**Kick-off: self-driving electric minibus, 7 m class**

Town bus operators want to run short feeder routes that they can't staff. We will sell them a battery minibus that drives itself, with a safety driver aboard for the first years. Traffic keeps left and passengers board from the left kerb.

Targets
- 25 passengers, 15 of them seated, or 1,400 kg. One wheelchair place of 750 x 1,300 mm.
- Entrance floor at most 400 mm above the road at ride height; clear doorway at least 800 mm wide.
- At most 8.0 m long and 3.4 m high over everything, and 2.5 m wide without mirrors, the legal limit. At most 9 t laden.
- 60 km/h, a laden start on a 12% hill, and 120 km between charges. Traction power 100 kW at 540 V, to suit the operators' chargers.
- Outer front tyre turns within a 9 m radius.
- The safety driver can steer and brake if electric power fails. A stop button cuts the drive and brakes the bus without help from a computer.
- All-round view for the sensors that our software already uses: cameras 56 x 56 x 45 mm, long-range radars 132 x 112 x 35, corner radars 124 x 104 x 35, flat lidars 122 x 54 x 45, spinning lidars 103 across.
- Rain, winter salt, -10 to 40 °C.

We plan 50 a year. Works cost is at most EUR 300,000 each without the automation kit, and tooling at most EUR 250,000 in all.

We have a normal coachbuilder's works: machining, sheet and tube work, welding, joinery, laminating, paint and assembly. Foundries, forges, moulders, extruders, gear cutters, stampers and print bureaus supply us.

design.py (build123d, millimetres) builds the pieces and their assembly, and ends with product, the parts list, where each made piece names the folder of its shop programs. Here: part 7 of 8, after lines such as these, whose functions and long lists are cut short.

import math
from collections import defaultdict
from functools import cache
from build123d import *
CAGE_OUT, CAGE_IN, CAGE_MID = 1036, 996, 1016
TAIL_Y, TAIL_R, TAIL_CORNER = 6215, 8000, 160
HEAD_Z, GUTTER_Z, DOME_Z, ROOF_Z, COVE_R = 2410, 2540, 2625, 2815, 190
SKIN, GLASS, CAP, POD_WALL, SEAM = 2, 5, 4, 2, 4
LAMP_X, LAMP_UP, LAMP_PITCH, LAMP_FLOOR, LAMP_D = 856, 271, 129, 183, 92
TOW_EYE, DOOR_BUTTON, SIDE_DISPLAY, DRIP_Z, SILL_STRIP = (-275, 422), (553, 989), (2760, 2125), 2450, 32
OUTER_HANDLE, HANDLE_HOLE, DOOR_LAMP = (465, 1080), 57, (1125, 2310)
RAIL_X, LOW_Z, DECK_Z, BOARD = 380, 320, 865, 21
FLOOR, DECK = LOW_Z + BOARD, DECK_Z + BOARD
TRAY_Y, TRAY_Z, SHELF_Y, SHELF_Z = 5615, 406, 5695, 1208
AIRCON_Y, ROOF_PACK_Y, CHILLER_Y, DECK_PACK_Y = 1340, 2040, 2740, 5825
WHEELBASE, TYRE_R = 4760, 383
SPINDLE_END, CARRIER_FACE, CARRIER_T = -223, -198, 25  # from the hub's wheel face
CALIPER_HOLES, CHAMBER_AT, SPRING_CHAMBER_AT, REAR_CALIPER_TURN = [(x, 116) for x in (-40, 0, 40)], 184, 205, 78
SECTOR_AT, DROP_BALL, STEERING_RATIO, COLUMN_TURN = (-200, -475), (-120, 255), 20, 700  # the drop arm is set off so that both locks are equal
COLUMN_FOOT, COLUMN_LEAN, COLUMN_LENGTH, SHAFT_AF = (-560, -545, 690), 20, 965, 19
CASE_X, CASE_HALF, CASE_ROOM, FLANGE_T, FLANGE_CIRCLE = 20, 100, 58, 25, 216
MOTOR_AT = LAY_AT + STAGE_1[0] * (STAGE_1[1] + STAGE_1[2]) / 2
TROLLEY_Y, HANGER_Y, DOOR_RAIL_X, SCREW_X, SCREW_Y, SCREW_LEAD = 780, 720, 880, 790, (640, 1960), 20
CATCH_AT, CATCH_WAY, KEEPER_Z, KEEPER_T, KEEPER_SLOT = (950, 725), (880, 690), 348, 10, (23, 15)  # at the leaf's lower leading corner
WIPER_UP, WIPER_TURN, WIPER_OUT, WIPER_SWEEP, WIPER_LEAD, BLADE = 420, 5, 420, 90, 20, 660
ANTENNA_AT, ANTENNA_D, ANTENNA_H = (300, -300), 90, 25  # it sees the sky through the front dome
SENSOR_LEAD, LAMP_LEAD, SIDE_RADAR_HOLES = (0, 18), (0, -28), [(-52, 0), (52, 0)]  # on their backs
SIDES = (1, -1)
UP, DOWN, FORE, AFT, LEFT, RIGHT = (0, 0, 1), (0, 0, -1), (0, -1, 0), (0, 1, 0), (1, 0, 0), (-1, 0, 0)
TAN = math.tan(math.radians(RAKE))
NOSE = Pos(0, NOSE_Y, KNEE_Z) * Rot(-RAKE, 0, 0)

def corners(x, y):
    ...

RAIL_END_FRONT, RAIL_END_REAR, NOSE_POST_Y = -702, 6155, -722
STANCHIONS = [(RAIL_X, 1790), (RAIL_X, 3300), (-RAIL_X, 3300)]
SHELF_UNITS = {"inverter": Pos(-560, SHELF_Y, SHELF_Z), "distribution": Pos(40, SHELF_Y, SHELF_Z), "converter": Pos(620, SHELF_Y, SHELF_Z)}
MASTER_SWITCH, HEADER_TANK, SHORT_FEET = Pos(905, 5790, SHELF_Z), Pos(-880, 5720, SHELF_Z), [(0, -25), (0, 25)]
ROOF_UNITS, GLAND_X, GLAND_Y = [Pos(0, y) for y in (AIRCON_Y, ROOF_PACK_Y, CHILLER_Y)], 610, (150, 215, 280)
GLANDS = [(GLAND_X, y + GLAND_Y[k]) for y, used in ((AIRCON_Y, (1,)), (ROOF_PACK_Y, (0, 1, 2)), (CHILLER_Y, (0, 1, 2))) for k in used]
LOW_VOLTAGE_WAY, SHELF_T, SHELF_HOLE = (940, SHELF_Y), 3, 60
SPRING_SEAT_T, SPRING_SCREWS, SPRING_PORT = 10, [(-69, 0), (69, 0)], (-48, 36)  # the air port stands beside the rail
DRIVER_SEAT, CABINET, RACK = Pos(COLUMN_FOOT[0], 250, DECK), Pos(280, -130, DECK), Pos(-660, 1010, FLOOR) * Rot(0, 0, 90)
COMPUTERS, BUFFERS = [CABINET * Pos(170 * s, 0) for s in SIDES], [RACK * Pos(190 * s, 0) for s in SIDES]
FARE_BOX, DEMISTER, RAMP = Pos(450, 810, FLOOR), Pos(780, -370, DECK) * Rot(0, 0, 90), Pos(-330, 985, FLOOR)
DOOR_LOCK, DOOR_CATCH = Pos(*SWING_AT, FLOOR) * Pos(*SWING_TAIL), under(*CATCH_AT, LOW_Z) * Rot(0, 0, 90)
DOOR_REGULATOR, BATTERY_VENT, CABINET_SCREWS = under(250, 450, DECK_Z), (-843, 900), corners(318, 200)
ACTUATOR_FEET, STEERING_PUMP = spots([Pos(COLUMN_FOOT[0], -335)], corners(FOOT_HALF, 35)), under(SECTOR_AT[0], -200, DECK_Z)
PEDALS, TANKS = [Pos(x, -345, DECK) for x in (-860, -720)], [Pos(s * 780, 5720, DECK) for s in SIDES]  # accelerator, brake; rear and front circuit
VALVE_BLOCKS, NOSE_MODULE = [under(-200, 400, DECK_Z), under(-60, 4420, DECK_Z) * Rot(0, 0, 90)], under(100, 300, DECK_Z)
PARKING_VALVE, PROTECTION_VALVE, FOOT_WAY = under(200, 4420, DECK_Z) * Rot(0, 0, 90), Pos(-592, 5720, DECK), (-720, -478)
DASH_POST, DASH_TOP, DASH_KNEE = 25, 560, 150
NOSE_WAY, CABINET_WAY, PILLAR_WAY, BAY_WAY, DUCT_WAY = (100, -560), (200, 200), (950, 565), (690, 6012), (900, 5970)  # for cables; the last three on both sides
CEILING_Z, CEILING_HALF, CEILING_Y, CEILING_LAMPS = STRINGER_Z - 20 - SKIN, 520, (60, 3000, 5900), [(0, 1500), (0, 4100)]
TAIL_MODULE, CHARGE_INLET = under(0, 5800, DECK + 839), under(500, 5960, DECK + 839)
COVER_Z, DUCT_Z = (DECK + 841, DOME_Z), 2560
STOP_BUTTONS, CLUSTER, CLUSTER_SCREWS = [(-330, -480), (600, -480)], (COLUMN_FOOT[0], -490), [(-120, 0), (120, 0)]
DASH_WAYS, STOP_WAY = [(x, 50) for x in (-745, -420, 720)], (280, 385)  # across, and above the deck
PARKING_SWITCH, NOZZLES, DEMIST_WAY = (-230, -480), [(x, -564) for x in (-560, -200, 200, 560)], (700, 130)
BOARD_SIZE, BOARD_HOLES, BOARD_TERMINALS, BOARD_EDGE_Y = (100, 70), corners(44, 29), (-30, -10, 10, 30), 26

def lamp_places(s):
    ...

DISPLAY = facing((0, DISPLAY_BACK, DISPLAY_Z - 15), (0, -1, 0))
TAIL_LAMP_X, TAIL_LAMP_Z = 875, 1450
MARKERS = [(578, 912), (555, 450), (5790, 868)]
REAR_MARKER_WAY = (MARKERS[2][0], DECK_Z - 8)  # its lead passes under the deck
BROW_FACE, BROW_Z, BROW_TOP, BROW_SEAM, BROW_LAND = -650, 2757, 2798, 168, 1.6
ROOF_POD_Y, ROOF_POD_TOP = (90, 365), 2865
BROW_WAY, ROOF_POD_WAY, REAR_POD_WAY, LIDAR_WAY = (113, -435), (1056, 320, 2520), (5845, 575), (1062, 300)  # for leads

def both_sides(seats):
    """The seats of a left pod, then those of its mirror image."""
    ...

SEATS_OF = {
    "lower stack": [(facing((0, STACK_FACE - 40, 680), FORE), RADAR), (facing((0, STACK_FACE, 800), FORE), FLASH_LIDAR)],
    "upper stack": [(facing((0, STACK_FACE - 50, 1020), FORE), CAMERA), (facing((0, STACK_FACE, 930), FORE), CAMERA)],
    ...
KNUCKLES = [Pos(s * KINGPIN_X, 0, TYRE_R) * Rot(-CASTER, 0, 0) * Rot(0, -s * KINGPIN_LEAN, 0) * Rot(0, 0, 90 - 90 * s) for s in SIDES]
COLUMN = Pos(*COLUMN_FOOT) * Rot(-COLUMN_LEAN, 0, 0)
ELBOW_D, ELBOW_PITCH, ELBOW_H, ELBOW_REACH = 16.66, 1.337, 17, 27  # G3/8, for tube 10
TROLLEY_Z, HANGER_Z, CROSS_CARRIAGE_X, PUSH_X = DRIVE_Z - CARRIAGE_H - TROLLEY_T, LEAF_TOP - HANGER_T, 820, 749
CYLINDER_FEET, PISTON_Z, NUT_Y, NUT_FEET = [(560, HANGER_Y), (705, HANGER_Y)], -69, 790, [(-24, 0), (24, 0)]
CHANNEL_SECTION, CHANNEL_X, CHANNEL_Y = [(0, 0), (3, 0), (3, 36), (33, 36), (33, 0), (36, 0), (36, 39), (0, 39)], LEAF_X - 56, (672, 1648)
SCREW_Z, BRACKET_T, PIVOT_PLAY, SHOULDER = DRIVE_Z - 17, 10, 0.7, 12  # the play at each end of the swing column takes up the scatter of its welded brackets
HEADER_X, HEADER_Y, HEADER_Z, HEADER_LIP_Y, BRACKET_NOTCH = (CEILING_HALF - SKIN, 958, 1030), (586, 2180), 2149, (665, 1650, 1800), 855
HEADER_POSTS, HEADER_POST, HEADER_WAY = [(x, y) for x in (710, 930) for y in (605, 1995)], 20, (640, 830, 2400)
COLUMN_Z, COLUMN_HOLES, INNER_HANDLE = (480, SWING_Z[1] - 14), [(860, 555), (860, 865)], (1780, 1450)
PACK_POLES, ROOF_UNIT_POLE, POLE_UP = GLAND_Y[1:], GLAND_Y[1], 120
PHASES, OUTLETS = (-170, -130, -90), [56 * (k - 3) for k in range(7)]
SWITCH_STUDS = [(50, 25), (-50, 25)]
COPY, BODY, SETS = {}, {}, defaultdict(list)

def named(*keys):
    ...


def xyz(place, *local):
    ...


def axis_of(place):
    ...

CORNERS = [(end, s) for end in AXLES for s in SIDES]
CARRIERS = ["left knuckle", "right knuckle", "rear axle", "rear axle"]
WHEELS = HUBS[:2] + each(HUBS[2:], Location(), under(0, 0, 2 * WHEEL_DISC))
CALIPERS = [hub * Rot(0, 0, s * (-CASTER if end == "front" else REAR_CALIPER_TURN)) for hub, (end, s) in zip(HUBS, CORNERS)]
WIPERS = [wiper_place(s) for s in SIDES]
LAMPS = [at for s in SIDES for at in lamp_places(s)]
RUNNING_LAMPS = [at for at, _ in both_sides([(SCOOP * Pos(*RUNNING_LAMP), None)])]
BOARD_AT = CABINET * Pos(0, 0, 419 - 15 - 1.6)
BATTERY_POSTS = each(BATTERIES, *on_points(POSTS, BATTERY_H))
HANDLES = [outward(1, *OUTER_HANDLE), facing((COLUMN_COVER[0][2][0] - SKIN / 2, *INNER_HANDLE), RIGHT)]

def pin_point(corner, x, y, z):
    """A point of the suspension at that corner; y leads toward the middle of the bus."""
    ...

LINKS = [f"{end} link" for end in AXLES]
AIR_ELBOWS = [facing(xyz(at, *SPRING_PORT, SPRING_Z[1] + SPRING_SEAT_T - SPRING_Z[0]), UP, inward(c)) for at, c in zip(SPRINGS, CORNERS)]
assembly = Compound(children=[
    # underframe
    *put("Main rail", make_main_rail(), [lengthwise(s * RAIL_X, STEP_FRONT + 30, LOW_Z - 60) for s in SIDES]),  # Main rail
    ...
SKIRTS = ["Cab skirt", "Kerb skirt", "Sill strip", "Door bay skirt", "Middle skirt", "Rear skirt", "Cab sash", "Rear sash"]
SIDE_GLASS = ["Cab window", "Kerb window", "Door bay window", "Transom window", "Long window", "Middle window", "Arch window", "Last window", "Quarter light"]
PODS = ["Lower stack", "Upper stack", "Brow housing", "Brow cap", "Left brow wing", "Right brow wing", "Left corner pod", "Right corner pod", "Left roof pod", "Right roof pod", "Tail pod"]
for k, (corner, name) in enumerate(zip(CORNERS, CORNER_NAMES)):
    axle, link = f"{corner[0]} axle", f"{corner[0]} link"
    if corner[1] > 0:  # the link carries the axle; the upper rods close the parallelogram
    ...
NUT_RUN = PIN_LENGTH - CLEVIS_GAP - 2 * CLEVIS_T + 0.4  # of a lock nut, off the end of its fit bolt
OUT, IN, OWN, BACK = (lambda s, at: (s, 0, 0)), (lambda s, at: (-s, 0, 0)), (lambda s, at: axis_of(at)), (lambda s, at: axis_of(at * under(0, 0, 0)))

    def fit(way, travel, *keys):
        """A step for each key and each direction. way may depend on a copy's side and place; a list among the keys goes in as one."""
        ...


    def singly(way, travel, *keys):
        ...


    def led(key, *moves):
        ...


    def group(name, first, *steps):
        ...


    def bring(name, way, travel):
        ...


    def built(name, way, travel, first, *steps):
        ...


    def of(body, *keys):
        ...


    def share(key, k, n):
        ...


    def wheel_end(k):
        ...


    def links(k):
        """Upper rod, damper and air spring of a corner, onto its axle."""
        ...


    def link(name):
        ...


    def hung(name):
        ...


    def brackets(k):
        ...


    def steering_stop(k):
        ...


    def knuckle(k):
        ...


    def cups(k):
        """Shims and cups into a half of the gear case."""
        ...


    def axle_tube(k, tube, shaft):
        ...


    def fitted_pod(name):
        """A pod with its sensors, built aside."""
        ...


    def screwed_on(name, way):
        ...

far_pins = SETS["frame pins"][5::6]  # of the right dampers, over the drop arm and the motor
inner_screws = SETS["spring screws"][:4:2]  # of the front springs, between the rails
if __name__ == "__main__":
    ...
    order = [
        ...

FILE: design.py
        *built("steering wheel", axis_of(COLUMN), 900, "Column shaft", fit(axis_of(COLUMN), 60, "Steering wheel", "wheel bolt")), *fit(OWN, 20, "Set screw M6x8"),
        # rear bay
        *fit(AFT, 700, "Battery pack-2"), *fit(OWN, 250, "deck pack bolts"), *fit(AFT, 700, "Battery pack-1"),
        *fit(OUT, 500, ["Service battery-1", "Service battery-2"]), *singly(UP, 50, *SETS["Terminal cover"][:3], "Main fuse"), *fit(OUT, 500, "Radiator", "Compressor"), *fit(OWN, 50, "tray pack bolts", "tray bolts"),
        *fit(UP, 50, "Inverter", "Distribution box", "Converter", "Master switch", "Header tank", "Shelf grommet"), *fit(OWN, 60, "shelf bolts"),
        *fit(AFT, 100, "Air tank", "Protection valve"), *fit(OWN, 120, "tank bolts"),
        *[step for closer, s in zip(SETS["Top closer"], SIDES) for step in led(closer, (-300 * s, 0, 0), (0, 0, 100))],
        *built("bay wall", UP, 840, "Bay wall", fit(UP, 20, "wall grommets"), fit(DOWN, 50, "Body module-3"), fit(OWN, 30, share("bay wall bolts", 0, 2))),
        *led("Charge inlet", (0, 0, -60), (0, 500, 0)), *fit(OWN, 30, share("bay wall bolts", 1, 2)),
        *[step for closer, s in zip(SETS["Side closer"], SIDES) for step in led(closer, (0, -35, 0), (-60 * s, 0, 0), (0, 0, 850))],
        # roof units, ducts, handrails and ceiling
        *fit(UP, 400, "Front duct end"), *singly(AFT, 20, "duct grommets"),
        *fit(UP, 100, "Front roof sheet", "Aircon gasket", "Air conditioner", "Battery pack-3", "Battery chiller", "Cable gland", "Lead gland"), *fit(OWN, 300, "roof bolts"),
        *[step for cover, s in zip(("Left cable cover", "Right cable cover"), SIDES) for step in led(cover, (0, 0, 3), (-250 * s, 0, 0), (0, -450, 0), (0, 0, 1200))],
        *[step for duct, s in zip(SETS["Air duct"], SIDES * 2) for step in led(duct, (-285 * s, 0, -95), (-400 * s, 0, 0), (0, 0, -130))],
        *fit(UP, 400, "Rear duct end"), *group("door header", "Door header", fit(UP, 50, "Header end")), {"put": ["@door header"], "path": [[-115, 0, 0], [0, 0, -450], [-100, 0, 0], [0, -3200, 0]]}, *fit(OWN, 50, "header screws"),
        *group("column cover", "Column cover", fit(OWN, 60, "Emergency handle-2", "Handle nut-2")), {"put": ["@column cover"], "path": [[0, -44, 0], [-650, 0, 0], [0, 1500, 0]]},
        *led("Catch cover", (0, 20, 20), (0, 0, 1080), (-200, 0, 0), (0, 1700, 0), (600, 0, 0)),
        *[step for k in (0, 2, 1) for step in group(f"stanchion {k + 1}", f"Stanchion-{k + 1}", fit(BACK, 50, f"Rail foot-{k + 1}", f"Rail foot-{k + 4}"))
          + [{"put": [f"@stanchion {k + 1}"], "path": [[200 - STANCHIONS[k][0], 0, 0], [0, 3400 - STANCHIONS[k][1], 0]]}]],
        *fit(FORE, 3000, "Rear ceiling"), *built("front ceiling", FORE, 100, "Front ceiling", fit(UP, 50, "Body module-2"), fit(DOWN, 30, "ceiling bolts")), *fit(DOWN, 300, "Ceiling lamp"),
        *group("guard hoop", "Guard hoop", fit(FORE, 50, "Guard panel", "Guard rail"), fit(DOWN, 50, "guard feet")), {"put": ["@guard hoop"], "path": [[0, 0, 950], [0, 300, 0]]},
        *fit(OWN, 50, "hoop bolts"), *singly(OWN, 1000, "foot screws"),
        # axles, built on stands and lifted in
        *fit(DOWN, 600, "Wheel box", "Rear wheel box", "Belly pan"), *fit(OWN, 30, "pan screws"),
        *[step for k in range(2) for step in knuckle(k)[:1] + wheel_end(k)[:1]], *link(LINKS[0]), *link(LINKS[1]),
        *group("linkage", ["Tie rod", "Tie rod stud"], fit(BACK, 50, "Left steering arm"), fit(OWN, 50, "Right steering arm"), fit(axis_of(KNUCKLES[0]), 50, ["Drag link", "Drag link stud"]),
               fit(OWN, 30, of(CARRIERS[0], "ball nuts") + of(CARRIERS[1], "ball nuts"))),
        *built("front axle", DOWN, 700, "Axle beam", fit(OUT, 50, "Axle eye"), *[brackets(k) + steering_stop(k) + knuckle(k)[1:] + wheel_end(k)[1:] + links(k) for k in range(2)],
               bring("linkage", DOWN, 200), fit(OWN, 50, "arm bolts"), hung(LINKS[0]), fit(OUT, 50, "Hub cap", "hub cap screws")),
        *fit(OWN, 30, of("drop arm", "ball nuts")),
        *group("differential", ["Differential", "Side gear"], fit(LEFT, 120, "Ring gear", "ring screws"), fit(BACK, 50, "case cones")),
        *group("layshaft", "Layshaft", fit(RIGHT, 80, "Lay wheel"), fit(BACK, 50, "Layshaft bearing cone")),
        *group("gears", "@differential", bring("layshaft", AFT, 100)),
        *group("upper half", "Gear case half-1", cups(0)), *group("cover", "Case cover", fit(RIGHT, 30, ["Pinion bearing", "Pinion bearing ring"])),
        *built("rear axle", DOWN, 700, "Gear case half-2", cups(1), fit(LEFT, 30, "Dowel"), fit(OWN, 100, "case screws"), bring("gears", LEFT, 200), bring("upper half", LEFT, 200), fit(OWN, 100, "Nut M10", "Breather plug", "Drain plug"),
               fit(RIGHT, 100, ["Motor stator", "Motor rotor"]), fit(LEFT, 200, "Motor pinion"), bring("cover", LEFT, 200), fit(OWN, 240, "motor screws"),
               axle_tube(0, "Left axle tube", "Left half shaft"), axle_tube(1, "Right axle tube", "Right half shaft"), hung(LINKS[1])),
        *singly(OWN, 130, *[pin for pin in SETS["frame pins"] if pin not in far_pins]), *singly(OWN, 600, *far_pins), *singly(OWN, NUT_RUN, "frame pin nuts"),
        *[step for screw, s in zip(inner_screws, SIDES) for step in led(screw, (0, 0, 27), (-200 * s, 0, 0), (0, 0, -70))], *singly(UP, 27, *[screw for screw in SETS["spring screws"] if screw not in inner_screws]),
        *[step for elbow, (_, s) in zip(SETS["Air elbow"], CORNERS) for step in led(elbow, (0, 0, 12), (-150 * s, 0, 0), (0, 0, -90), (0, -250, 0))],
        # nose
        *[step for name in named("Brow cap", *[pod for pod in PODS if pod != "Brow cap"], "Rear side pod") for step in fitted_pod(name)],
        *built("display", (0, 1, -1), 700, "Display header", fit(FORE, 100, "Destination display"), fit(OWN, 30, "display screws")),
        *built("bumper", FORE, 300, "Bumper centre", screwed_on("Lower stack-1", FORE), fit(FORE, 50, "Number plate"), fit(OWN, 20, "Tow cap"), fit(OWN, 30, "plate screws", "Nut M6")),
        *[step for k, side in enumerate(("Left", "Right")) for step in
          built(f"{side.lower()} corner", FORE, 300, f"{side} bumper corner", fit(OWN, 100, share("Running lamp", k, 2) + share("Running lamp lens", k, 2), share("running lamp screws", k, 2)),
                screwed_on(f"{side} corner pod-1", (SIDES[k], -1, 0)), fit(OWN, 20, f"Corner reflector-{k + 1}"))],
        *fit(FORE, 300, "Trim strip"), *built("front panel", (0, -1, TAN), 300, "Front panel", screwed_on("Upper stack-1", FORE)),
        *[step for k, side in enumerate(("Left", "Right")) for step in
          built(f"{side.lower()} lamps", FORE, 300, f"{side} lamp housing", fit(axis_of(LAMPS[0]), 100, share("Round lamp", k, 2) + share("Lamp cradle", k, 2)), fit(OWN, 100, share("lamp screws", k, 2)))],
        *fit(OUT, 100, "Screen post", "Left pillar cover", "Right pillar cover"), *fit(FORE, 100, "Windscreen"),
        *[step for k, arm in enumerate(("Left wiper", "Right wiper")) for step in
          built(arm, axis_of(WIPERS[k]), 50, [f"{arm} arm", f"{arm} head"], fit(BACK, 30, f"Wiper blade-{k + 1}"), fit(OWN, 30, share("blade screws", k, 2)))], *fit(OWN, 30, "Nut M8"),
        # roof, sides and tail
        *[step for side, way in (("Left", LEFT), ("Right", RIGHT)) for step in built(f"{side.lower()} cove", UP, 400, f"{side} front cove", screwed_on(f"{side} roof pod-1", way))],
        *built("front dome", UP, 400, "Front dome", *[screwed_on(name, FORE) for name in named("Brow housing", "Left brow wing", "Right brow wing")], fit(DOWN, 50, "Satellite antenna")),
        *fit(UP, 400, "Rear roof sheet", "Rear cove", "Rear dome", *SETS["Roof strip"], "Roof hatch", "Fairing rail", "Roof fairing", "Rear fairing"), *fit(OWN, 30, "fairing screws"),
        *built("display window", LEFT, 100, "Long window-1", fit(RIGHT, 50, "Side display")),
        *built("kerb skirt", LEFT, 100, "Kerb skirt", fit(OWN, 60, "Emergency handle-1", "Handle nut-1")),
        *fit(OUT, 100, *[skirt for skirt in SKIRTS if skirt != "Kerb skirt"], "Front band", "Rear band", *[pane for pane in SIDE_GLASS if pane != "Long window"], "Long window-2",
             "Front arch lip", "Rear arch lip", "Gutter", "Door drip rail", "Side marker", "Reflector", "Door button", "Door lamp"),
        *singly(OUT, 10, "band grommets"), *fit(OUT, 100, "Pod bracket"), *bring("Rear side pod-1", LEFT, 150), *bring("Rear side pod-2", RIGHT, 150),
        *built("rear bumper", AFT, 300, "Rear bumper", screwed_on("Tail pod-1", AFT)),
        *[step for k, side in enumerate(("Right", "Left")) for step in
          built(f"{side.lower()} post", AFT, 300, f"{side} corner post", fit(AFT, 50, f"Tail lamp-{k + 1}"), fit(OWN, 30, share("tail lamp screws", k, 2)))],
        *fit(AFT, 300, "Rear window"), *built("service hatch", AFT, 300, "Service hatch", fit(AFT, 50, "Service flap")), *fit(OWN, 50, "bumper screws", "hatch screws"),
        *built("left mirror", LEFT, 100, "Left mirror arm", fit(RIGHT, 30, "Mirror foot-1"), fit(DOWN, 130, "Kerb mirror", "Mirror head-1")),
        *built("right mirror", RIGHT, 100, "Right mirror arm", fit(LEFT, 30, "Mirror foot-2"), fit(DOWN, 130, "Mirror head-2")), *fit(OWN, 20, "mirror screws"), *fit(OWN, 30, "Set screw M6x25"),
        # wheels
        *[step for k in range(len(WHEELS)) for step in fit(OUT, 500, [f"Wheel-{k + 1}", f"Tyre-{k + 1}"])], *fit(OWN, 300, "Wheel nut"),
    ]

    def cable(d, finish, *points):
        """A cable through points, with rounded corners. A body's name among the points: the bend that follows is slack, and the rest is fast to that body."""
        bodies, route, body = [], [], "frame"
        for point in points:
            if isinstance(point, str):
                body = point
            else:
                bodies, route = bodies + [body], route + [Vector(point)]
        legs = [b - a for a, b in zip(route, route[1:])]
        mark = lambda k, point, leg: [bodies[k], [round(v, 1) for v in point], [round(v, 3) for v in leg.normalized()]]
        through = [mark(0, route[0], legs[0])]
        for k, (before, after) in enumerate(zip(legs, legs[1:]), 1):
            reach = min(0.48 * before.length, 0.48 * after.length, 4 * d if bodies[k] == bodies[k - 1] else 200)
            through += [mark(k - 1, route[k] - before.normalized() * reach, before), mark(k, route[k] + after.normalized() * reach, after)]
        return {"d": d, "finish": finish, "through": through + [mark(-1, route[-1], legs[-1])]}

    def power(*points, d=14):
        return cable(d, "#e8661a plastic", *points)

    def feed(pole, d, *points):
        """A single 24 V core: plus is red, minus is black."""
        return cable(d, "#b3261e plastic" if pole > 0 else "black rubber", *points)

    def loom(*points, d=10):
        return cable(d, "black rubber", *points)

    def lead(*points):
        return cable(4, "black rubber", *points)

    def hose(*points, d=10):
        return cable(d, "#2456a8 plastic", *points)

    def coolant(*points):
        return cable(16, "#303438 rubber", *points)

    def earth(*points):
        return cable(6, "#9fb52a plastic", *points)

    def bowden(*points):
        return cable(5, "#8a8d91 plastic", *points)

    def looped(*runs):
        """One cable from runs that are each fast to a body, with a slack loop from each to the next."""
        return {**runs[0], "through": [mark for run in runs for mark in run["through"]]}

    def to_brake(k, line, port, rise):
        """From a valve's port under the deck, slack to the brake chamber of a corner."""
        corner, z = CORNERS[k], UNDER_Z - 20 - rise
        if corner[0] == "front":
            # a level loop to the axle takes the springs' travel; a second ends on the kingpin's line, and only bends as the wheel steers
            chamber, at = Vector(xyz(CALIPERS[k], 0, CHAMBER_AT + rise, CARRIER_FACE - 68)), lambda x, y, z: pin_point(corner, x + rise / 2, y, z + rise)
            return looped(line(port, over(port, 640 + rise), at(150, 470, 570), at(240, 470, 570)), line("front axle", at(460, 150, 540), at(460, 125, 530), at(540, 30, 460), at(540, 20, 510)),
                          line(CARRIERS[k], chamber - (40 * corner[1], 0, 0), chamber))
        chamber = Vector(xyz(CALIPERS[k], 0, SPRING_CHAMBER_AT, CARRIER_FACE - 90 - 2 * rise))
        return line(port, over(port, z), pin_point(corner, 470 - 2 * rise, 450, z), CARRIERS[k], chamber + (0, -220, 0), chamber + (0, -70, 0))

    def side(s, *points):
        return [(s * x, y, z) for x, y, z in points]

    def behind(at, spot, *depths):
        return [xyz(at, *spot, -depth) for depth in depths]

    def sensor_end(seat, reach):
        """The last leg of a sensor's lead, from that far behind it."""
        return behind(seat[0], SENSOR_LEAD, seat[1][2] + reach, seat[1][2] - 1)

    def outlet(k):
        """From a socket of the distribution box to its lane behind the shelf."""
        x = SHELF_UNITS["distribution"].position.X + OUTLETS[k]
        return [(x, SHELF_Y + 162, BAY_Z), (x, DUCT_WAY[1] + 17 * (k - 3.5), BAY_Z)]

    def through_gland(y, z, x):
        return [(GLAND_X, y, z), (GLAND_X, y, ROOF_POLE_Z), (x, y, ROOF_POLE_Z)]

    def coolant_riser(s, y):
        """From the bay to the roof unit whose port is at y."""
        x, lane, z = DUCT_WAY[0] + 25 * s, DUCT_WAY[1] - 25 * s, DUCT_Z - 20
        return [(x, lane, 1185), (x, lane, z), (x, y, z), *through_gland(y, z, 530)]

    def to_roof(k, y):
        """Up the rear corner and along the left air duct to the unit whose socket is at y."""
        x, lane = DUCT_WAY[0] + 17 * (k - 3.5), DUCT_WAY[1] + 17 * (k - 3.5)
        return [(x, lane, BAY_Z), (x, lane, DUCT_Z), (x, y, DUCT_Z), *through_gland(y, DUCT_Z, 552)]

    def to_trolley(line, x, *start):
        """Into the door's header, to the middle of the trolley's travel, and in a hanging loop to the plug cylinder."""
        z = TROLLEY_Z + PISTON_Z + 30
        return looped(line(*start, (x, HEADER_Y[0] - 40, HEADER_LANE), (x, 1330, HEADER_LANE)), line("trolley", (x, 860, z), (x, HANGER_Y + 22, z)))

    def to_column(shift):
        """Along the door's header and down behind the column cover."""
        x, y = 740 + shift, 1740 + shift
        return [(x, 545, HEADER_LANE), (x, 1600, HEADER_LANE), (800, y, 2340), (CAGE_MID, y, 2340), (CAGE_MID, y, 2100), (985, y, 1900)]

    def to_catch(shift):
        """From the cab deck down through the tread to the door catch."""
        x, y, z = CATCH_WAY[0] + shift, CATCH_WAY[1], LOW_Z - 35 + 2 * shift
        return [(x, 560, DECK + 30), (x, y, DECK + 30), (x, y, z), (CATCH_AT[0] - 40, y + 15, z)]

    def to_cab(lane, z):
        """From that height in the bay up the right corner, along the air duct and down the B pillar to below the cab deck."""
        (dx, dy), (x, y) = LANES[lane], PILLAR_WAY
        riser = (dx - DUCT_WAY[0], DUCT_WAY[1] + dy)
        return [(*riser, z), (*riser, DUCT_Z + dy), (dx - x, y + dy, DUCT_Z + dy), (dx - x, y + dy, UNDER_Z + dy)]

    def in_cab(lane, x):
        """On from the foot of the B pillar, under the deck to that place across."""
        return x, PILLAR_WAY[1] + LANES[lane][1], UNDER_Z + LANES[lane][1]

    def to_foot_valve(k):
        """Forward under the cab deck, round the steering gear and up to a port of the foot valve."""
        x, z, (dx, dy) = -20 + 12 * k, UNDER_Z - 10 * k, corners(6, 6)[k]
        up = (FOOT_WAY[0] + dx, FOOT_WAY[1] + dy)
        return [(x, 200, z), (x, -635, z), (up[0], -635, z), (*up, z), (*up, DECK + 30 - dy), xyz(PEDALS[1], dx, -50, 30 - dy)]

    def to_rear_axle(x, z=720):
        """From the bay down through the right way in its deck, and forward under it."""
        down = (-BAY_WAY[0] + x / 5, BAY_WAY[1] - 50)
        return [(*down, DECK + 60), (*down, z), (x, down[1], z), (x, 4560, z)]

    def to_pack(y, z):
        """The last leg of a pack's management lead, to its right end."""
        return [(-545, y, z + POLE_UP), (-530, y, z + POLE_UP)]

    BAY_Z, UNDER_Z, ROOF_POLE_Z, TAIL_LANE = SHELF_Z + POLE_UP, 700, ROOF_Z - SKIN + POLE_UP, RAIL_END_REAR - 8
    HEADER_LANE = HEADER_WAY[2] + 30
    LANES = {"plus": (-10, -14), "minus": (10, -14), "front air": (-22, 4), "rear air": (-11, 4), "rear control": (0, 4), "auxiliary air": (11, 4),
             "roof": (22, 4), "network": (-10, 16), "enable": (0, 16), "brakes": (8, 16), "parking": (14, 16)}
    POLES = dict(zip(SIDES, ("plus", "minus")))
    TRAY_POLES, DECK_POLES = ([(552, y + pole, z + POLE_UP) for pole in PACK_POLES] for y, z in ((TRAY_Y, TRAY_Z), (DECK_PACK_Y, DECK)))
    TERMINALS = [xyz(at, 0, 0, 20) for at in BATTERY_POSTS]
    SWITCH_IN, SWITCH_OUT = (xyz(MASTER_SWITCH, *p, 90) for p in SWITCH_STUDS)
    over = lambda p, z: (*p[:2], z)
    NOSE_HUB, ROOF_HUB, TAIL_HUB = [xyz(NOSE_MODULE, 0, 0, 36), over(xyz(NOSE_MODULE), 715)], [(0, 190, CEILING_Z + 22), (0, 120, CEILING_Z + 22)], [(0, 5910, DECK + 820), (0, 5990, DECK + 820)]
    NOSE_LOW, NOSE_HIGH = NOSE_HUB + [(100, -660, 715)], NOSE_HUB + [(*NOSE_WAY, 715), (*NOSE_WAY, DECK + 50)]
    BROW, TAIL_LOW = ROOF_HUB + [(0, -300, 2745)], TAIL_HUB + [(0, TAIL_LANE, 1600), (0, TAIL_LANE, 640)]
    TO_CABINET = [(*CABINET_WAY, UNDER_Z), (*CABINET_WAY, DECK + 100)]
    STOP_TERMINALS = [[xyz(BOARD_AT, x, BOARD_EDGE_Y, 0), xyz(BOARD_AT, x, BOARD_EDGE_Y, -24), xyz(BOARD_AT, x, -90, -24)] for x in BOARD_TERMINALS]
    BRAKE_TERMINAL = [xyz(BOARD_AT, BOARD_TERMINALS[3], -BOARD_EDGE_Y, 0), xyz(BOARD_AT, BOARD_TERMINALS[3], -BOARD_EDGE_Y, -24), xyz(BOARD_AT, BOARD_TERMINALS[3], -90, -24)]
    STOP_DOWN = [(280, -220, DECK + 100), (280, 140, DECK + 100), *TO_CABINET[::-1]]
    INVERTER_PLUG, BOX_PLUG = [(-480, SHELF_Y, 1560), (-480, SHELF_Y, SHELF_Z + 190)], [(-100, SHELF_Y, 1560), (-100, SHELF_Y, SHELF_Z + 260)]
    TO_RACK = [(-900, 600, DECK + 30), (-960, 700, DECK + 100), (-960, 700, FLOOR + 80), (-960, 1010, FLOOR + 80), xyz(RACK, 0, 150, 80)]
    PORTS = [[xyz(PROTECTION_VALVE, 0, y, 110), xyz(PROTECTION_VALVE, 0, y, 250 - k * 12)] for k, y in enumerate((-75, -25, 25, 75))]
    # Supply rails. Heavy rails have a cable for each pole; looms and leads hold their return core; the 540 V cables are shielded:
    #   540 V, 300 A peak, 50 mm2 (d 16): three 180 V packs in series, to the contactors and fuses of the distribution box; from there to the inverter (220 A), the charge inlet (125 A, 2 x 35 mm2),
    #     the converter (12 A), the air conditioner (10 A), the chiller (6 A) and the compressor (6 A). The inverter drives the traction motor by three phases and reads its resolver.
    #     Drawing a pack's service plug opens the interlock, then the string. The box's insulation monitor measures both poles against the frame and reports by CAN.
    #   24 V, 250 A, 2 x 95 mm2 (d 18): two service batteries, by a 300 A fuse on the plus post and the master switch to the converter, to the tail module,
    #     and by the right air duct to the nose module (225 A at most, 0.9 V lost), which feeds the roof module.
    #     The modules hold the fuses and switch lamps, displays, wipers, fans, valve blocks, the door motor (5 A, its own driver and encoder), valve, lock and catch, the demister (63 A, 2 x 16 mm2),
    #     the steering pump (65 A, 2 x 16 mm2) and one motor of the steering actuator (10 A, its own driver and resolver), and take pedals, wheel speed sensors, door button and sensitive edge in.
    #     The emergency handles' switch cuts the door's motor, valve and bolts. The wiper motors (10 A each) reverse on their own angle sensors, 45 cycles a minute; by the LIN lead between them the
    #     right arm starts 20 degrees ahead of the left and parks last (the blades need 8 to pass), and both stop if either is held back.
    #   24 V buffered: the nose module feeds the buffer converter (75 A, 2 x 25 mm2), which charges two buffer batteries (100 A fuse on the plus post; their vents lead under the floor)
    #     and feeds both computers (25 A each) and the actuator's second motor (10 A).
    #   CAN and Ethernet: computers, nose module, tail module; from there, with 24 V for their logic, the inverter (torque, direction, regeneration), the distribution box and each pack's
    #     management (cell voltages, thermistors, and the interlock that opens the contactors). The modules' network switches feed and read cameras, radars, lidars and the satellite antenna.
    #     The charge inlet's controller speaks to the charger by pilot and proximity; by its loom it asks for the charge contactors, and bars the drive while a plug is in.
    #   Stop chain: both buttons in series hold two force-guided relays on the stop board, whose contacts lie in series in each output; a stuck one bars the next start. One output feeds the coils of the main contactors and the inverter's enable line. The other holds off the brakes: when it
    #     is dead both valve blocks apply the service brake under wheel-slip control. The nose module reads it too, and feeds the parking valve through the parking switch: after a stop it lets the
    #     spring brakes on only below 3 km/h. Steering and door keep their 24 V.
    #   Air, 10 bar: compressor, four-circuit protection valve. 1: right tank, front valve block. 2: left tank, rear valve block. Each tank also feeds its half of the foot valve, which works its valve
    #     block by air if the electrics fail. 3: parking valve, spring brakes; an anti-compounding line from the rear valve block holds the springs back by the service pressure, so that
    #     the two forces never add. 4: the levelling valves, the air springs and, at 4 bar behind its regulator, the door's plug cylinder.
    #   Coolant: radiator, inverter, motor and back; the inverter bleeds into the header tank, which fills the pump's inlet; chiller, the three packs and back. Oil, 130 bar: steering pump to steering gear and back.
    cables = [
        power(TRAY_POLES[0], (700, *TRAY_POLES[0][1:]), (700, 5990, TRAY_POLES[0][2]), (700, 5990, 1160), (700, outlet(2)[1][1], BAY_Z - 70), over(outlet(2)[1], BAY_Z - 70), *outlet(2)[::-1], d=16),
        power(TRAY_POLES[1], (650, *TRAY_POLES[1][1:]), (650, DECK_POLES[0][1], TRAY_POLES[1][2]), (650, *DECK_POLES[0][1:]), DECK_POLES[0], d=16),
        power(DECK_POLES[1], (860, *DECK_POLES[1][1:]), (860, DECK_POLES[1][1], 1180), *to_roof(2, ROOF_PACK_Y + PACK_POLES[0]), d=16),
        *[power(*outlet(k), *to_roof(k, y), d=16 if k == 3 else 14) for k, y in ((3, ROOF_PACK_Y + PACK_POLES[1]), (4, AIRCON_Y + ROOF_UNIT_POLE), (5, CHILLER_Y + ROOF_UNIT_POLE))],
        *[power(*outlet(k), over(outlet(k)[1], 1500), (500, outlet(k)[1][1], 1500), (500, outlet(k)[1][1], DECK + 709)) for k in (1, 6)],
        power(*outlet(0), (-120, 5990, 1200), (-640, 6030, 1200), (-640, 6030, 620), (-720, 5950, 620), (-720, TRAY_Y + 200, 620)),
        *[power((-202, SHELF_Y + y, BAY_Z), (-328, SHELF_Y + y, BAY_Z), d=16) for y in (-40, 40)], power((282, SHELF_Y, BAY_Z), (418, SHELF_Y, BAY_Z)),
        *[power((x - 560, SHELF_Y + 162, BAY_Z), (x - 560, 5990 + 20 * k, BAY_Z), (x - 560, 5990 + 20 * k, 665), (x - 105 + CASE_X, 5990 + 20 * k, 665), (x - 105 + CASE_X, 5350, 665),
                "rear axle", (x - 105 + CASE_X, WHEELBASE + MOTOR_AT, 730), (x - 105 + CASE_X, WHEELBASE + MOTOR_AT, TYRE_R + 165), d=16) for k, x in enumerate(PHASES)],
        lead((-560, SHELF_Y + 140, SHELF_Z + 50), (-560, 6050, SHELF_Z + 50), (-680, 6060, 1180), (-680, 6060, 690), (-110, 6060, 690), (-110, 5350, 690),
             "rear axle", (-110, WHEELBASE + MOTOR_AT, 730), (-110, WHEELBASE + MOTOR_AT, TYRE_R + 130)),
        # 24 V
        *[feed(s, 18, pole, over(pole, 815), (LOW_VOLTAGE_WAY[0], SHELF_Y + 12 * s, 815), (LOW_VOLTAGE_WAY[0], SHELF_Y + 12 * s, z), *end)
          for s, pole, z, end in ((-1, TERMINALS[1], BAY_Z, [(822, SHELF_Y - 18, BAY_Z)]), (1, TERMINALS[2], 1440, [over(SWITCH_IN, 1440), SWITCH_IN]))],
        feed(1, 18, SWITCH_OUT, over(SWITCH_OUT, 1490), (700, SHELF_Y + 18, 1490), (700, SHELF_Y + 18, SHELF_Z + 160)),
        *[feed(1, d, a, over(a, a[2] + 90), over(b, b[2] + 90), b) for d, a, b in ((18, TERMINALS[0], TERMINALS[3]), (11, TERMINALS[4], TERMINALS[7]))],
        *[feed(s, 18, (620 + 20 * s, SHELF_Y, SHELF_Z + 160), (620 + 20 * s, SHELF_Y, 1540), (300, 5800 + 20 * s, 1540), (220, 5800 + 20 * s, DECK + 820), (60, 5800 + 20 * s, DECK + 820)) for s in SIDES],
        *[feed(s, 18, (-60, 5800 + 20 * s, DECK + 820), (-220, 5800 + 20 * s, DECK + 820), (-400, 5900 + 20 * s, 1590), *to_cab(lane, 1590), in_cab(lane, 100 + 20 * s),
               xyz(NOSE_MODULE, 20 * s, -80, 180), xyz(NOSE_MODULE, 20 * s, -80, 36)) for s, lane in POLES.items()],
        loom(*NOSE_HUB, in_cab("roof", 100), *to_cab("roof", 0)[:1:-1], (-600, 450, 2791), (-200, 300, 2791), (-130, 300, CEILING_Z + 22), (-60, 300, CEILING_Z + 22)),
        *[feed(s, 11, xyz(NOSE_MODULE, 20 * s, 60, 36), (100 + 20 * s, 240, 760), (CABINET_WAY[0] + 8 * s, CABINET_WAY[1], 760), (CABINET_WAY[0] + 8 * s, CABINET_WAY[1], DECK + 70 + 6 * s),
               (200, 620, DECK + 70 + 6 * s), *[(x, y + 20, z + 40 + 6 * s) for x, y, z in TO_RACK]) for s in SIDES],
        *[feed(s, 11, pole, over(pole, FLOOR + 300), xyz(RACK, 8, 95 * s, 300), xyz(RACK, 8, 95 * s, 160)) for s, pole in ((-1, TERMINALS[5]), (1, TERMINALS[6]))],
        *[hose(xyz(at, 0, 130, 190), xyz(at, 0, 183, 190), (BATTERY_VENT[0], BATTERY_VENT[1] + 4 * s, FLOOR + 150), (BATTERY_VENT[0], BATTERY_VENT[1] + 4 * s, LOW_Z - 100), d=6) for s, at in zip(SIDES, BUFFERS)],
        *[loom(*TO_RACK[::-1], (at.position.X, 600, DECK + 30), xyz(at, 0, 400, 60), xyz(at, 0, 220, 60)) for at in COMPUTERS],
        loom(*TO_RACK[::-1], (-340, 600, DECK + 30), (-340, -410, DECK + 80), (COLUMN_FOOT[0] + 75, -410, DECK + 80), d=8),
        # CAN and Ethernet
        *[loom(*NOSE_HUB, *TO_CABINET, xyz(at, 0, 330, 100), xyz(at, 0, 220, 100), d=8) for at in COMPUTERS],
        loom(*TAIL_HUB, (-300, 5990, 1640), *to_cab("network", 1640), in_cab("network", 100), *NOSE_HUB[::-1], d=8),
        *[loom(*TAIL_HUB, (0, 5990, 1560), *[(x + 40, y, z) for x, y, z in plug], d=8) for plug in (INVERTER_PLUG, BOX_PLUG)],
        loom(*TAIL_HUB, xyz(CHARGE_INLET, -160, -30, 60), xyz(CHARGE_INLET, -60, -30, 60), d=8),
        lead(*TAIL_HUB, (-545, 6075, 1500), (-545, 6075, DECK + POLE_UP), *to_pack(6000, DECK)),
        lead(*TAIL_HUB, (-630, 6040, 1500), (-630, 6040, TRAY_Z + POLE_UP), (-560, 5900, TRAY_Z + POLE_UP), *to_pack(5850, TRAY_Z)),
        lead(*TAIL_HUB, (0, 5990, 1560), (DUCT_WAY[0], DUCT_WAY[1] + 35, 1560), (DUCT_WAY[0], DUCT_WAY[1] + 35, DUCT_Z + 25), (DUCT_WAY[0], GLANDS[-1][1], DUCT_Z + 25),
             (GLAND_X, GLANDS[-1][1], DUCT_Z + 25), (*GLANDS[-1], ROOF_POLE_Z + 40), (GLAND_X, ROOF_PACK_Y + 80, ROOF_POLE_Z + 40), (530, ROOF_PACK_Y + 80, ROOF_POLE_Z + 40)),
        lead(*TAIL_HUB, (0, 6075, 1545), (780, 6075, 1545), (760, 6040, 1160), (740, 6020, 700), (925, 5900, 700), (925, TRAY_Y + 220, 700)),
        # stop chain
        *[lead((x, y, DECK + 516), (x, y, DECK + STOP_WAY[1]), (STOP_WAY[0], y, DECK + STOP_WAY[1]), (STOP_WAY[0], -260, DECK + STOP_WAY[1]), *end[::-1]) for (x, y), end in zip(STOP_BUTTONS, STOP_TERMINALS[1:3])],
        lead(*STOP_TERMINALS[0], xyz(COMPUTERS[1], 0, -90, 370), xyz(COMPUTERS[1], 0, -90, 330)),
        *[lead(*STOP_TERMINALS[3], *STOP_DOWN, in_cab("enable", CABINET_WAY[0]), *to_cab("enable", 1560)[::-1], *plug) for plug in (BOX_PLUG, INVERTER_PLUG)],
        lead(*BRAKE_TERMINAL, *STOP_DOWN, (0, 330, UNDER_Z), (0, 330, DECK_Z - 30), xyz(VALVE_BLOCKS[0], 60, 70, 30)),
        lead(*BRAKE_TERMINAL, *STOP_DOWN, in_cab("brakes", CABINET_WAY[0]), *to_cab("brakes", DECK + 60)[::-1], *to_rear_axle(-100, 735), xyz(VALVE_BLOCKS[1], 0, 40, 130), xyz(VALVE_BLOCKS[1], 0, 80, 60)),
        lead(*BRAKE_TERMINAL, *STOP_DOWN, *NOSE_HUB[::-1]),
        lead(*NOSE_HIGH, (PARKING_SWITCH[0], -560, DECK + 300), (*PARKING_SWITCH, DECK + 450), (*PARKING_SWITCH, DECK + 516)),
        lead((*PARKING_SWITCH, DECK + 516), (*PARKING_SWITCH, DECK + STOP_WAY[1]), (STOP_WAY[0], PARKING_SWITCH[1], DECK + STOP_WAY[1]), (STOP_WAY[0], -260, DECK + STOP_WAY[1]), *STOP_DOWN,
             in_cab("parking", CABINET_WAY[0]), *to_cab("parking", DECK + 60)[::-1], *to_rear_axle(200, 735), xyz(PARKING_VALVE, 0, 0, 130), xyz(PARKING_VALVE, 0, 0, 100)),
        # earth straps
        earth((-530, 6050, DECK + 30), (-BAY_WAY[0], 6050, DECK + 30), (-BAY_WAY[0], 6050, 800), (-RAIL_X - 30, 6050, 800)),
        earth((-900, 5496, BAY_Z), (-900, 5600, BAY_Z), (-900, 5600, SHELF_Z)),
        earth((30 - RAIL_X, 5350, 765), (-325, 5350, 765), "rear axle", (-325, WHEELBASE + MOTOR_AT, 765), (-325, WHEELBASE + MOTOR_AT, TYRE_R + 130)),  # its bow takes the axle's full droop
        # cab
        *[feed(s, 9, *NOSE_HUB, (100, -200 + 20 * s, 735), xyz(STEERING_PUMP, 85, -20 * s, 130)) for s in SIDES],
        loom(*NOSE_HIGH, (DASH_WAYS[1][0], -560, DECK + 50), (DASH_WAYS[1][0], -410, DECK + 50), (COLUMN_FOOT[0] + 75, -410, DECK + 50)),
        *[lead(*NOSE_HIGH, (DASH_WAYS[0][0], -560, DECK + 50), (DASH_WAYS[0][0], -508, DECK + 50), xyz(at, -20, -80, 15), xyz(at, -20, -45, 15)) for at in PEDALS],
        *[feed(s, 9, *NOSE_HIGH, (DASH_WAYS[2][0] + 5 * s, -560, DECK + 50), (DASH_WAYS[2][0] + 5 * s, -470, DECK + 50)) for s in SIDES],
        cable(60, "#303438 plastic", (DEMIST_WAY[0], -490, DECK + DEMIST_WAY[1]), (DEMIST_WAY[0], -600, DECK + DEMIST_WAY[1]), (NOZZLES[0][0], -600, DECK + DEMIST_WAY[1])),
        *[cable(40, "#303438 plastic", (x, -600, DECK + DEMIST_WAY[1]), (x, y, DECK + 330), (x, y, DECK + DASH_TOP - 29)) for x, y in NOZZLES],
        lead(*NOSE_HIGH, (-450, -560, DECK + 300), (*CLUSTER, DECK + 450), (*CLUSTER, DECK + DASH_TOP + 1)),
        lead(*NOSE_HUB, *TO_CABINET, (450, 600, DECK + 30), xyz(FARE_BOX, 0, -130, DECK + 30 - FLOOR)),
        *[lead(*NOSE_HIGH, (s * 680, -555, DECK + 50), *behind(at, (0, 0), 150, 110)) for s, at in zip(SIDES, WIPERS)],
        lead(*behind(WIPERS[0], (20, 0), 110, 170), *behind(WIPERS[1], (-20, 0), 170, 110)),
        # lamps
        *[lead(*NOSE_HIGH, (s * 450, -560, DECK + 50), (s * LAMP_X, -545, DECK + 50), *behind(at, LAMP_LEAD, 40, -10.5)) for s in SIDES for at in lamp_places(s)],
        *[lead(*NOSE_LOW, *side(s, (640, -660, 715), (880, -530, 715)), *behind(at, (0, 0), 50, 0)) for s, at in zip(SIDES, RUNNING_LAMPS)],
        *[lead(*NOSE_HUB, (100, 530, UNDER_Z), *side(s, (PILLAR_WAY[0], 550, UNDER_Z), (PILLAR_WAY[0], y, z), (CAGE_OUT + SKIN, y, z))) for s in SIDES for y, z in MARKERS[:2]],
        *[lead(*TAIL_LOW, *side(s, (950, 5960, 640), (CAGE_MID, 5830, 640), (CAGE_MID, *REAR_MARKER_WAY), (CAGE_OUT + SKIN, *REAR_MARKER_WAY))) for s in SIDES],
        *[lead(*TAIL_HUB, (0, 6085, 1560), *side(s, (TAIL_LAMP_X, 6085, 1560), (TAIL_LAMP_X, 6085, TAIL_LAMP_Z), (TAIL_LAMP_X, 6167, TAIL_LAMP_Z))) for s in SIDES],
        *[lead((30, 410, CEILING_Z + 22), (30, y - 100, CEILING_Z + 22), (x, y, CEILING_Z + 22), (x, y, CEILING_Z)) for x, y in CEILING_LAMPS],
        lead(*BROW, *behind(NOSE * DISPLAY, (0, 0), 60, 0)),
        lead((60, 320, CEILING_Z + 22), (130, 320, CEILING_Z + 22), (200, 320, 2791), (700, 520, 2791), (720, 545, HEADER_LANE), (720, 2300, HEADER_LANE), (975, 2460, 2360), (975, *SIDE_DISPLAY), (CAGE_IN, *SIDE_DISPLAY)),
        # door
        loom((60, 300, CEILING_Z + 22), (130, 300, CEILING_Z + 22), (200, 300, 2791), (700, 500, 2791), (700, 530, HEADER_LANE), (700, 1900, HEADER_LANE), (SCREW_X, SCREW_Y[1] + 140, 2380), (SCREW_X, SCREW_Y[1] + 140, SCREW_Z + 38), d=8),
        to_trolley(lead, 652, (60, 280, CEILING_Z + 22), (130, 280, CEILING_Z + 22), (200, 280, 2791), (652, 480, 2791)),
        looped(lead("trolley", *[(x, y, HANGER_Z - 20) for x, y in ((715, HANGER_Y + 22), (715, 1000), (800, 1000), (800, 970))]),
               lead("door", (750, 800, HANGER_Z - 20), (750, 775, HANGER_Z - 20), (780, 755, HANGER_Z - 3), (CHANNEL_X, 755, HANGER_Z - 3))),
        lead((60, 260, CEILING_Z + 22), (130, 260, CEILING_Z + 22), (200, 260, 2791), (700, 460, 2791), *to_column(0),
             (985, 1740, FLOOR + 30), xyz(DOOR_LOCK, 75, 0, 30), xyz(DOOR_LOCK, 55, 0, 30)),
        lead((60, 240, CEILING_Z + 22), (130, 240, CEILING_Z + 22), (200, 240, 2791), (700, 440, 2791), (760, 540, HEADER_LANE), (760, 900, HEADER_LANE), (940, *DOOR_LAMP), (CAGE_OUT + GLASS, *DOOR_LAMP)),
        lead(*NOSE_HUB, *TO_CABINET, *to_catch(-4)),
        lead(*NOSE_HUB, (100, 530, UNDER_Z), (PILLAR_WAY[0], 550, UNDER_Z), (PILLAR_WAY[0], 550, 1020), *behind(HANDLES[0], (0, -16), 95, 55)),
        # emergency release: a push-pull cable joins both handles; the inner one draws the lock, the outer one the catch and the cylinder's release
        bowden(*behind(HANDLES[0], (0, 16), 55, 110), (930, 545, 1300), (930, 545, HEADER_LANE), *to_column(12), (960, INNER_HANDLE[0], INNER_HANDLE[1] + 200), *behind(HANDLES[1], (0, 14), 120, 55)),
        bowden(*behind(HANDLES[1], (0, -14), 55, 120), xyz(DOOR_LOCK, 30, 110, 400), xyz(DOOR_LOCK, 30, 110, 30), xyz(DOOR_LOCK, 30, 40, 30)),
        bowden(*behind(HANDLES[0], (16, 0), 55, 150), *to_catch(4)),
        to_trolley(bowden, 664, *behind(HANDLES[0], (-16, 0), 55, 125), (915, 535, 1300), (915, 535, HEADER_LANE)),
        lead(*NOSE_HUB, (100, 530, UNDER_Z), (PILLAR_WAY[0], 550, UNDER_Z), (PILLAR_WAY[0], *DOOR_BUTTON), (CAGE_OUT + SKIN, *DOOR_BUTTON)),
        # sensors
        *[lead(*NOSE_LOW, *sensor_end(seat, 160)) for seat in SEATS_OF["lower stack"]],
        *[lead(*NOSE_HIGH, *sensor_end(seat, 160)) for seat in SEATS_OF["upper stack"]],
        *[lead(*NOSE_LOW, *side(s, (640, -660, 715)), *sensor_end(seat, 170)) for s, seat in zip(SIDES, both_sides(SEATS_OF["corner"]))],
        *[lead(*BROW, *sensor_end(seat, 200)) for seat in SEATS_OF["brow centre"][1:] + both_sides(SEATS_OF["brow wing"])],
        lead(*BROW, *behind(SEATS_OF["brow centre"][1][0], SENSOR_LEAD, 245, 58), *sensor_end(SEATS_OF["brow centre"][0], 25)),
        lead(*BROW, (*ANTENNA_AT, BROW[-1][2]), (*ANTENNA_AT, ROOF_Z - CAP - ANTENNA_H)),
        *[lead(*BROW, *side(s, (*BROW_WAY, 2745)), *sensor_end(seat, BROW_WAY[1] - BROW_FACE - 55)) for s, seat in zip(SIDES, SEATS_OF["brow cap"])],
        *[lead(*side(s, (60, 340, CEILING_Z + 22), (130, 340, CEILING_Z + 22), (200, 340, 2791), (800, 320, 2791), (960, *ROOF_POD_WAY[1:]), ROOF_POD_WAY, (*ROOF_POD_WAY[:2], 2745)), *end)
          for k, s in enumerate(SIDES) for end in [*[sensor_end(seat, 20) for seat in both_sides(SEATS_OF["roof"])[3 * k:3 * k + 3]], side(s, (*LIDAR_WAY, 2840), (*LIDAR_WAY, ROOF_POD_TOP))]],
        *[lead(*TAIL_LOW, *side(s, (950, 5960, 640), (950, *REAR_POD_WAY), (1070, *REAR_POD_WAY)), *sensor_end(seat, 25)) for s, seat in zip(SIDES, both_sides(SEATS_OF["rear side"]))],
        *[lead(*TAIL_LOW[:3], *sensor_end(seat, TAIL_Y + 95 - TAIL_LANE - seat[1][2])) for seat in SEATS_OF["tail"]],
        # air
        hose((-790, TRAY_Y + 200, 620), (-790, 5990, 620), (-745, 5990, 700), (-745, 5990, DECK + 30), (-592, 5930, DECK + 45), xyz(PROTECTION_VALVE, 0, 110, 45)),
        *[hose(*port, (port[1][0], 5960, port[1][2]), (x, 5960, port[1][2]), (x, 5960, DECK + 145), (x, 5920, DECK + 145)) for port, x in ((PORTS[0], 780), (PORTS[1], -745))],
        hose((-820, 5920, DECK + 170), (-820, DUCT_WAY[1], DECK + 170), *to_cab("front air", DECK + 300), in_cab("front air", -200), xyz(VALVE_BLOCKS[0], 0, -160, 30), xyz(VALVE_BLOCKS[0], 0, -110, 30)),
        hose((770, 5920, DECK + 110), (770, 5965, DECK + 110), (700, 5950, DECK + 60), (700, 5950, 720), (-20, 5950, 720), (-20, 4560, 720), xyz(VALVE_BLOCKS[1], 0, -80, 145), xyz(VALVE_BLOCKS[1], 0, -80, 60)),
        hose(xyz(VALVE_BLOCKS[0], 0, 110, 30), xyz(VALVE_BLOCKS[0], 0, 160, 30), *to_foot_valve(0)),
        hose(xyz(VALVE_BLOCKS[0], 30, 110, 30), xyz(VALVE_BLOCKS[0], 30, 160, 30), *to_foot_valve(1), d=8),
        hose((810, 5920, DECK + 170), (810, 5945, DECK + 170), (810, 5945, 1150), *to_cab("rear air", 1150), in_cab("rear air", 4), *to_foot_valve(2)),
        hose(xyz(VALVE_BLOCKS[1], 20, 80, 60), xyz(VALVE_BLOCKS[1], 20, 80, 145), *to_rear_axle(-140)[::-1], *to_cab("rear control", DECK + 60), in_cab("rear control", 16), *to_foot_valve(3), d=8),
        hose(*PORTS[2], (-592, 5940, PORTS[2][1][2]), *to_rear_axle(240, 708), xyz(PARKING_VALVE, 0, -70, 157), xyz(PARKING_VALVE, 0, -70, 60)),
        hose(*PORTS[3], (-592, 5935, PORTS[3][1][2]), *to_rear_axle(-60, 696), xyz(VALVE_BLOCKS[1], 0, 0, 169), xyz(VALVE_BLOCKS[1], 0, 0, 60)),
        hose(*PORTS[3], (-592, 5945, PORTS[3][1][2]), *to_cab("auxiliary air", PORTS[3][1][2]), in_cab("auxiliary air", -230), xyz(VALVE_BLOCKS[0], -30, -160, 30), xyz(VALVE_BLOCKS[0], -30, -110, 30)),
        *[line for k, corner in enumerate(CORNERS) for port in [xyz(VALVE_BLOCKS[k // 2], *[(28 * corner[1], 40), (-28, -40 * corner[1])][k // 2], 100)] for line in (
            hose(port, over(port, UNDER_Z), pin_point(corner, RAIL_X + SPRING_PORT[0], 270, UNDER_Z), *[xyz(AIR_ELBOWS[k], x, 0, ELBOW_H) for x in (130, 6)]),
            to_brake(k, hose, port, 0), to_brake(k, lead, port, -20))],
        *[to_brake(k, hose, xyz(PARKING_VALVE, 25 * CORNERS[k][1], 70, 60), 30) for k in (2, 3)],
        hose((VALVE_BLOCKS[1].position.X + 110, 4440, DECK_Z - 30), (PARKING_VALVE.position.X - 110, 4440, DECK_Z - 30), d=8),
        hose(xyz(VALVE_BLOCKS[0], 60, 0, 30), (0, 400, DECK_Z - 30), *[xyz(DOOR_REGULATOR, x, 0, 60) for x in (-200, -25)], d=6),
        to_trolley(lambda *points: hose(*points, d=6), 678, *[xyz(DOOR_REGULATOR, x, 0, 60) for x in (25, 65)], (315, 575, UNDER_Z), (PILLAR_WAY[0], 575, UNDER_Z), (PILLAR_WAY[0], 560, HEADER_LANE)),
        lead(*NOSE_HUB, (100, 360, UNDER_Z), (0, 360, DECK_Z - 30), xyz(VALVE_BLOCKS[0], 60, 40, 30)),
        lead(*TAIL_LOW[:3], (0, TAIL_LANE, 740), (-40, 5960, 740), (-40, 4560, 740), xyz(VALVE_BLOCKS[1], -20, -80, 125), xyz(VALVE_BLOCKS[1], -20, -80, 60)),
        # steering oil and coolant
        *[coolant(xyz(STEERING_PUMP, 40 * s, 20, 150), xyz(STEERING_PUMP, 40 * s, 20, 215), (SECTOR_AT[0] + 40 * s, SECTOR_AT[1] + 120, DECK_Z - 215)) for s in SIDES],
        coolant((905, TRAY_Y + 220, 560), (905, 5930, 560), (690, 6050, 560), (690, 6050, 1150), (-420, 6050, 1150), (-420, 6050, SHELF_Z + 50), (-420, SHELF_Y + 140, SHELF_Z + 50)),
        coolant(*[xyz(HEADER_TANK, 0, y, 30) for y in (110, 190)], (-720, 5910, 1170), (640, 5910, 1170), (640, 6010, 1060), (640, 6010, 700), (940, 5940, 480), (940, TRAY_Y + 220, 480)),
        cable(8, "#303438 rubber", (-720, 5760, SHELF_Z + 190), (-720, 5760, SHELF_Z + 270), (HEADER_TANK.position.X + 75, 5760, SHELF_Z + 270)),
        coolant((-720, SHELF_Y + 140, SHELF_Z + 50), (-720, 6040, SHELF_Z + 50), (-720, 6040, 720), (-300, 6040, 720), (-300, 5350, 720),
                "rear axle", (-300, WHEELBASE + MOTOR_AT, 730), (-300, WHEELBASE + MOTOR_AT, TYRE_R + 130)),
        coolant((925, TRAY_Y - 220, 690), (925, 5320, 690), (-300, 5320, 690), (-300, 5260, 670), "rear axle", (-300, 5260, TYRE_R), (-300, WHEELBASE + MOTOR_AT + 130, TYRE_R)),
        coolant(*[(x, y, ROOF_Z + 60) for x, y in ((530, CHILLER_Y - 150), (690, CHILLER_Y - 150), (690, ROOF_PACK_Y), (530, ROOF_PACK_Y))]),

        coolant((530, 5960, DECK + 60), (925, 5945, DECK + 60), *coolant_riser(1, ROOF_PACK_Y + GLAND_Y[0])),
        coolant((530, 6055, DECK + 60), (660, 6055, DECK + 60), (660, 6055, TRAY_Z + 60), (400, 6055, TRAY_Z + 60), (400, TRAY_Y + 315, TRAY_Z + 60)),
        coolant((300, TRAY_Y + 315, TRAY_Z + 120), (300, 6060, TRAY_Z + 120), (725, 6060, TRAY_Z + 120), (725, 6060, 1185), *coolant_riser(-1, CHILLER_Y + GLAND_Y[0])),
    ]
    JACKING = 2.2  # degrees of the front link: on its leaning kingpin the inner wheel lifts the axle near full lock
    WIPERS_UP, WIPERS_DOWN = {"right wiper": WIPER_SWEEP, "left wiper": -WIPER_SWEEP}, {"right wiper": WIPER_LEAD, "left wiper": 0}
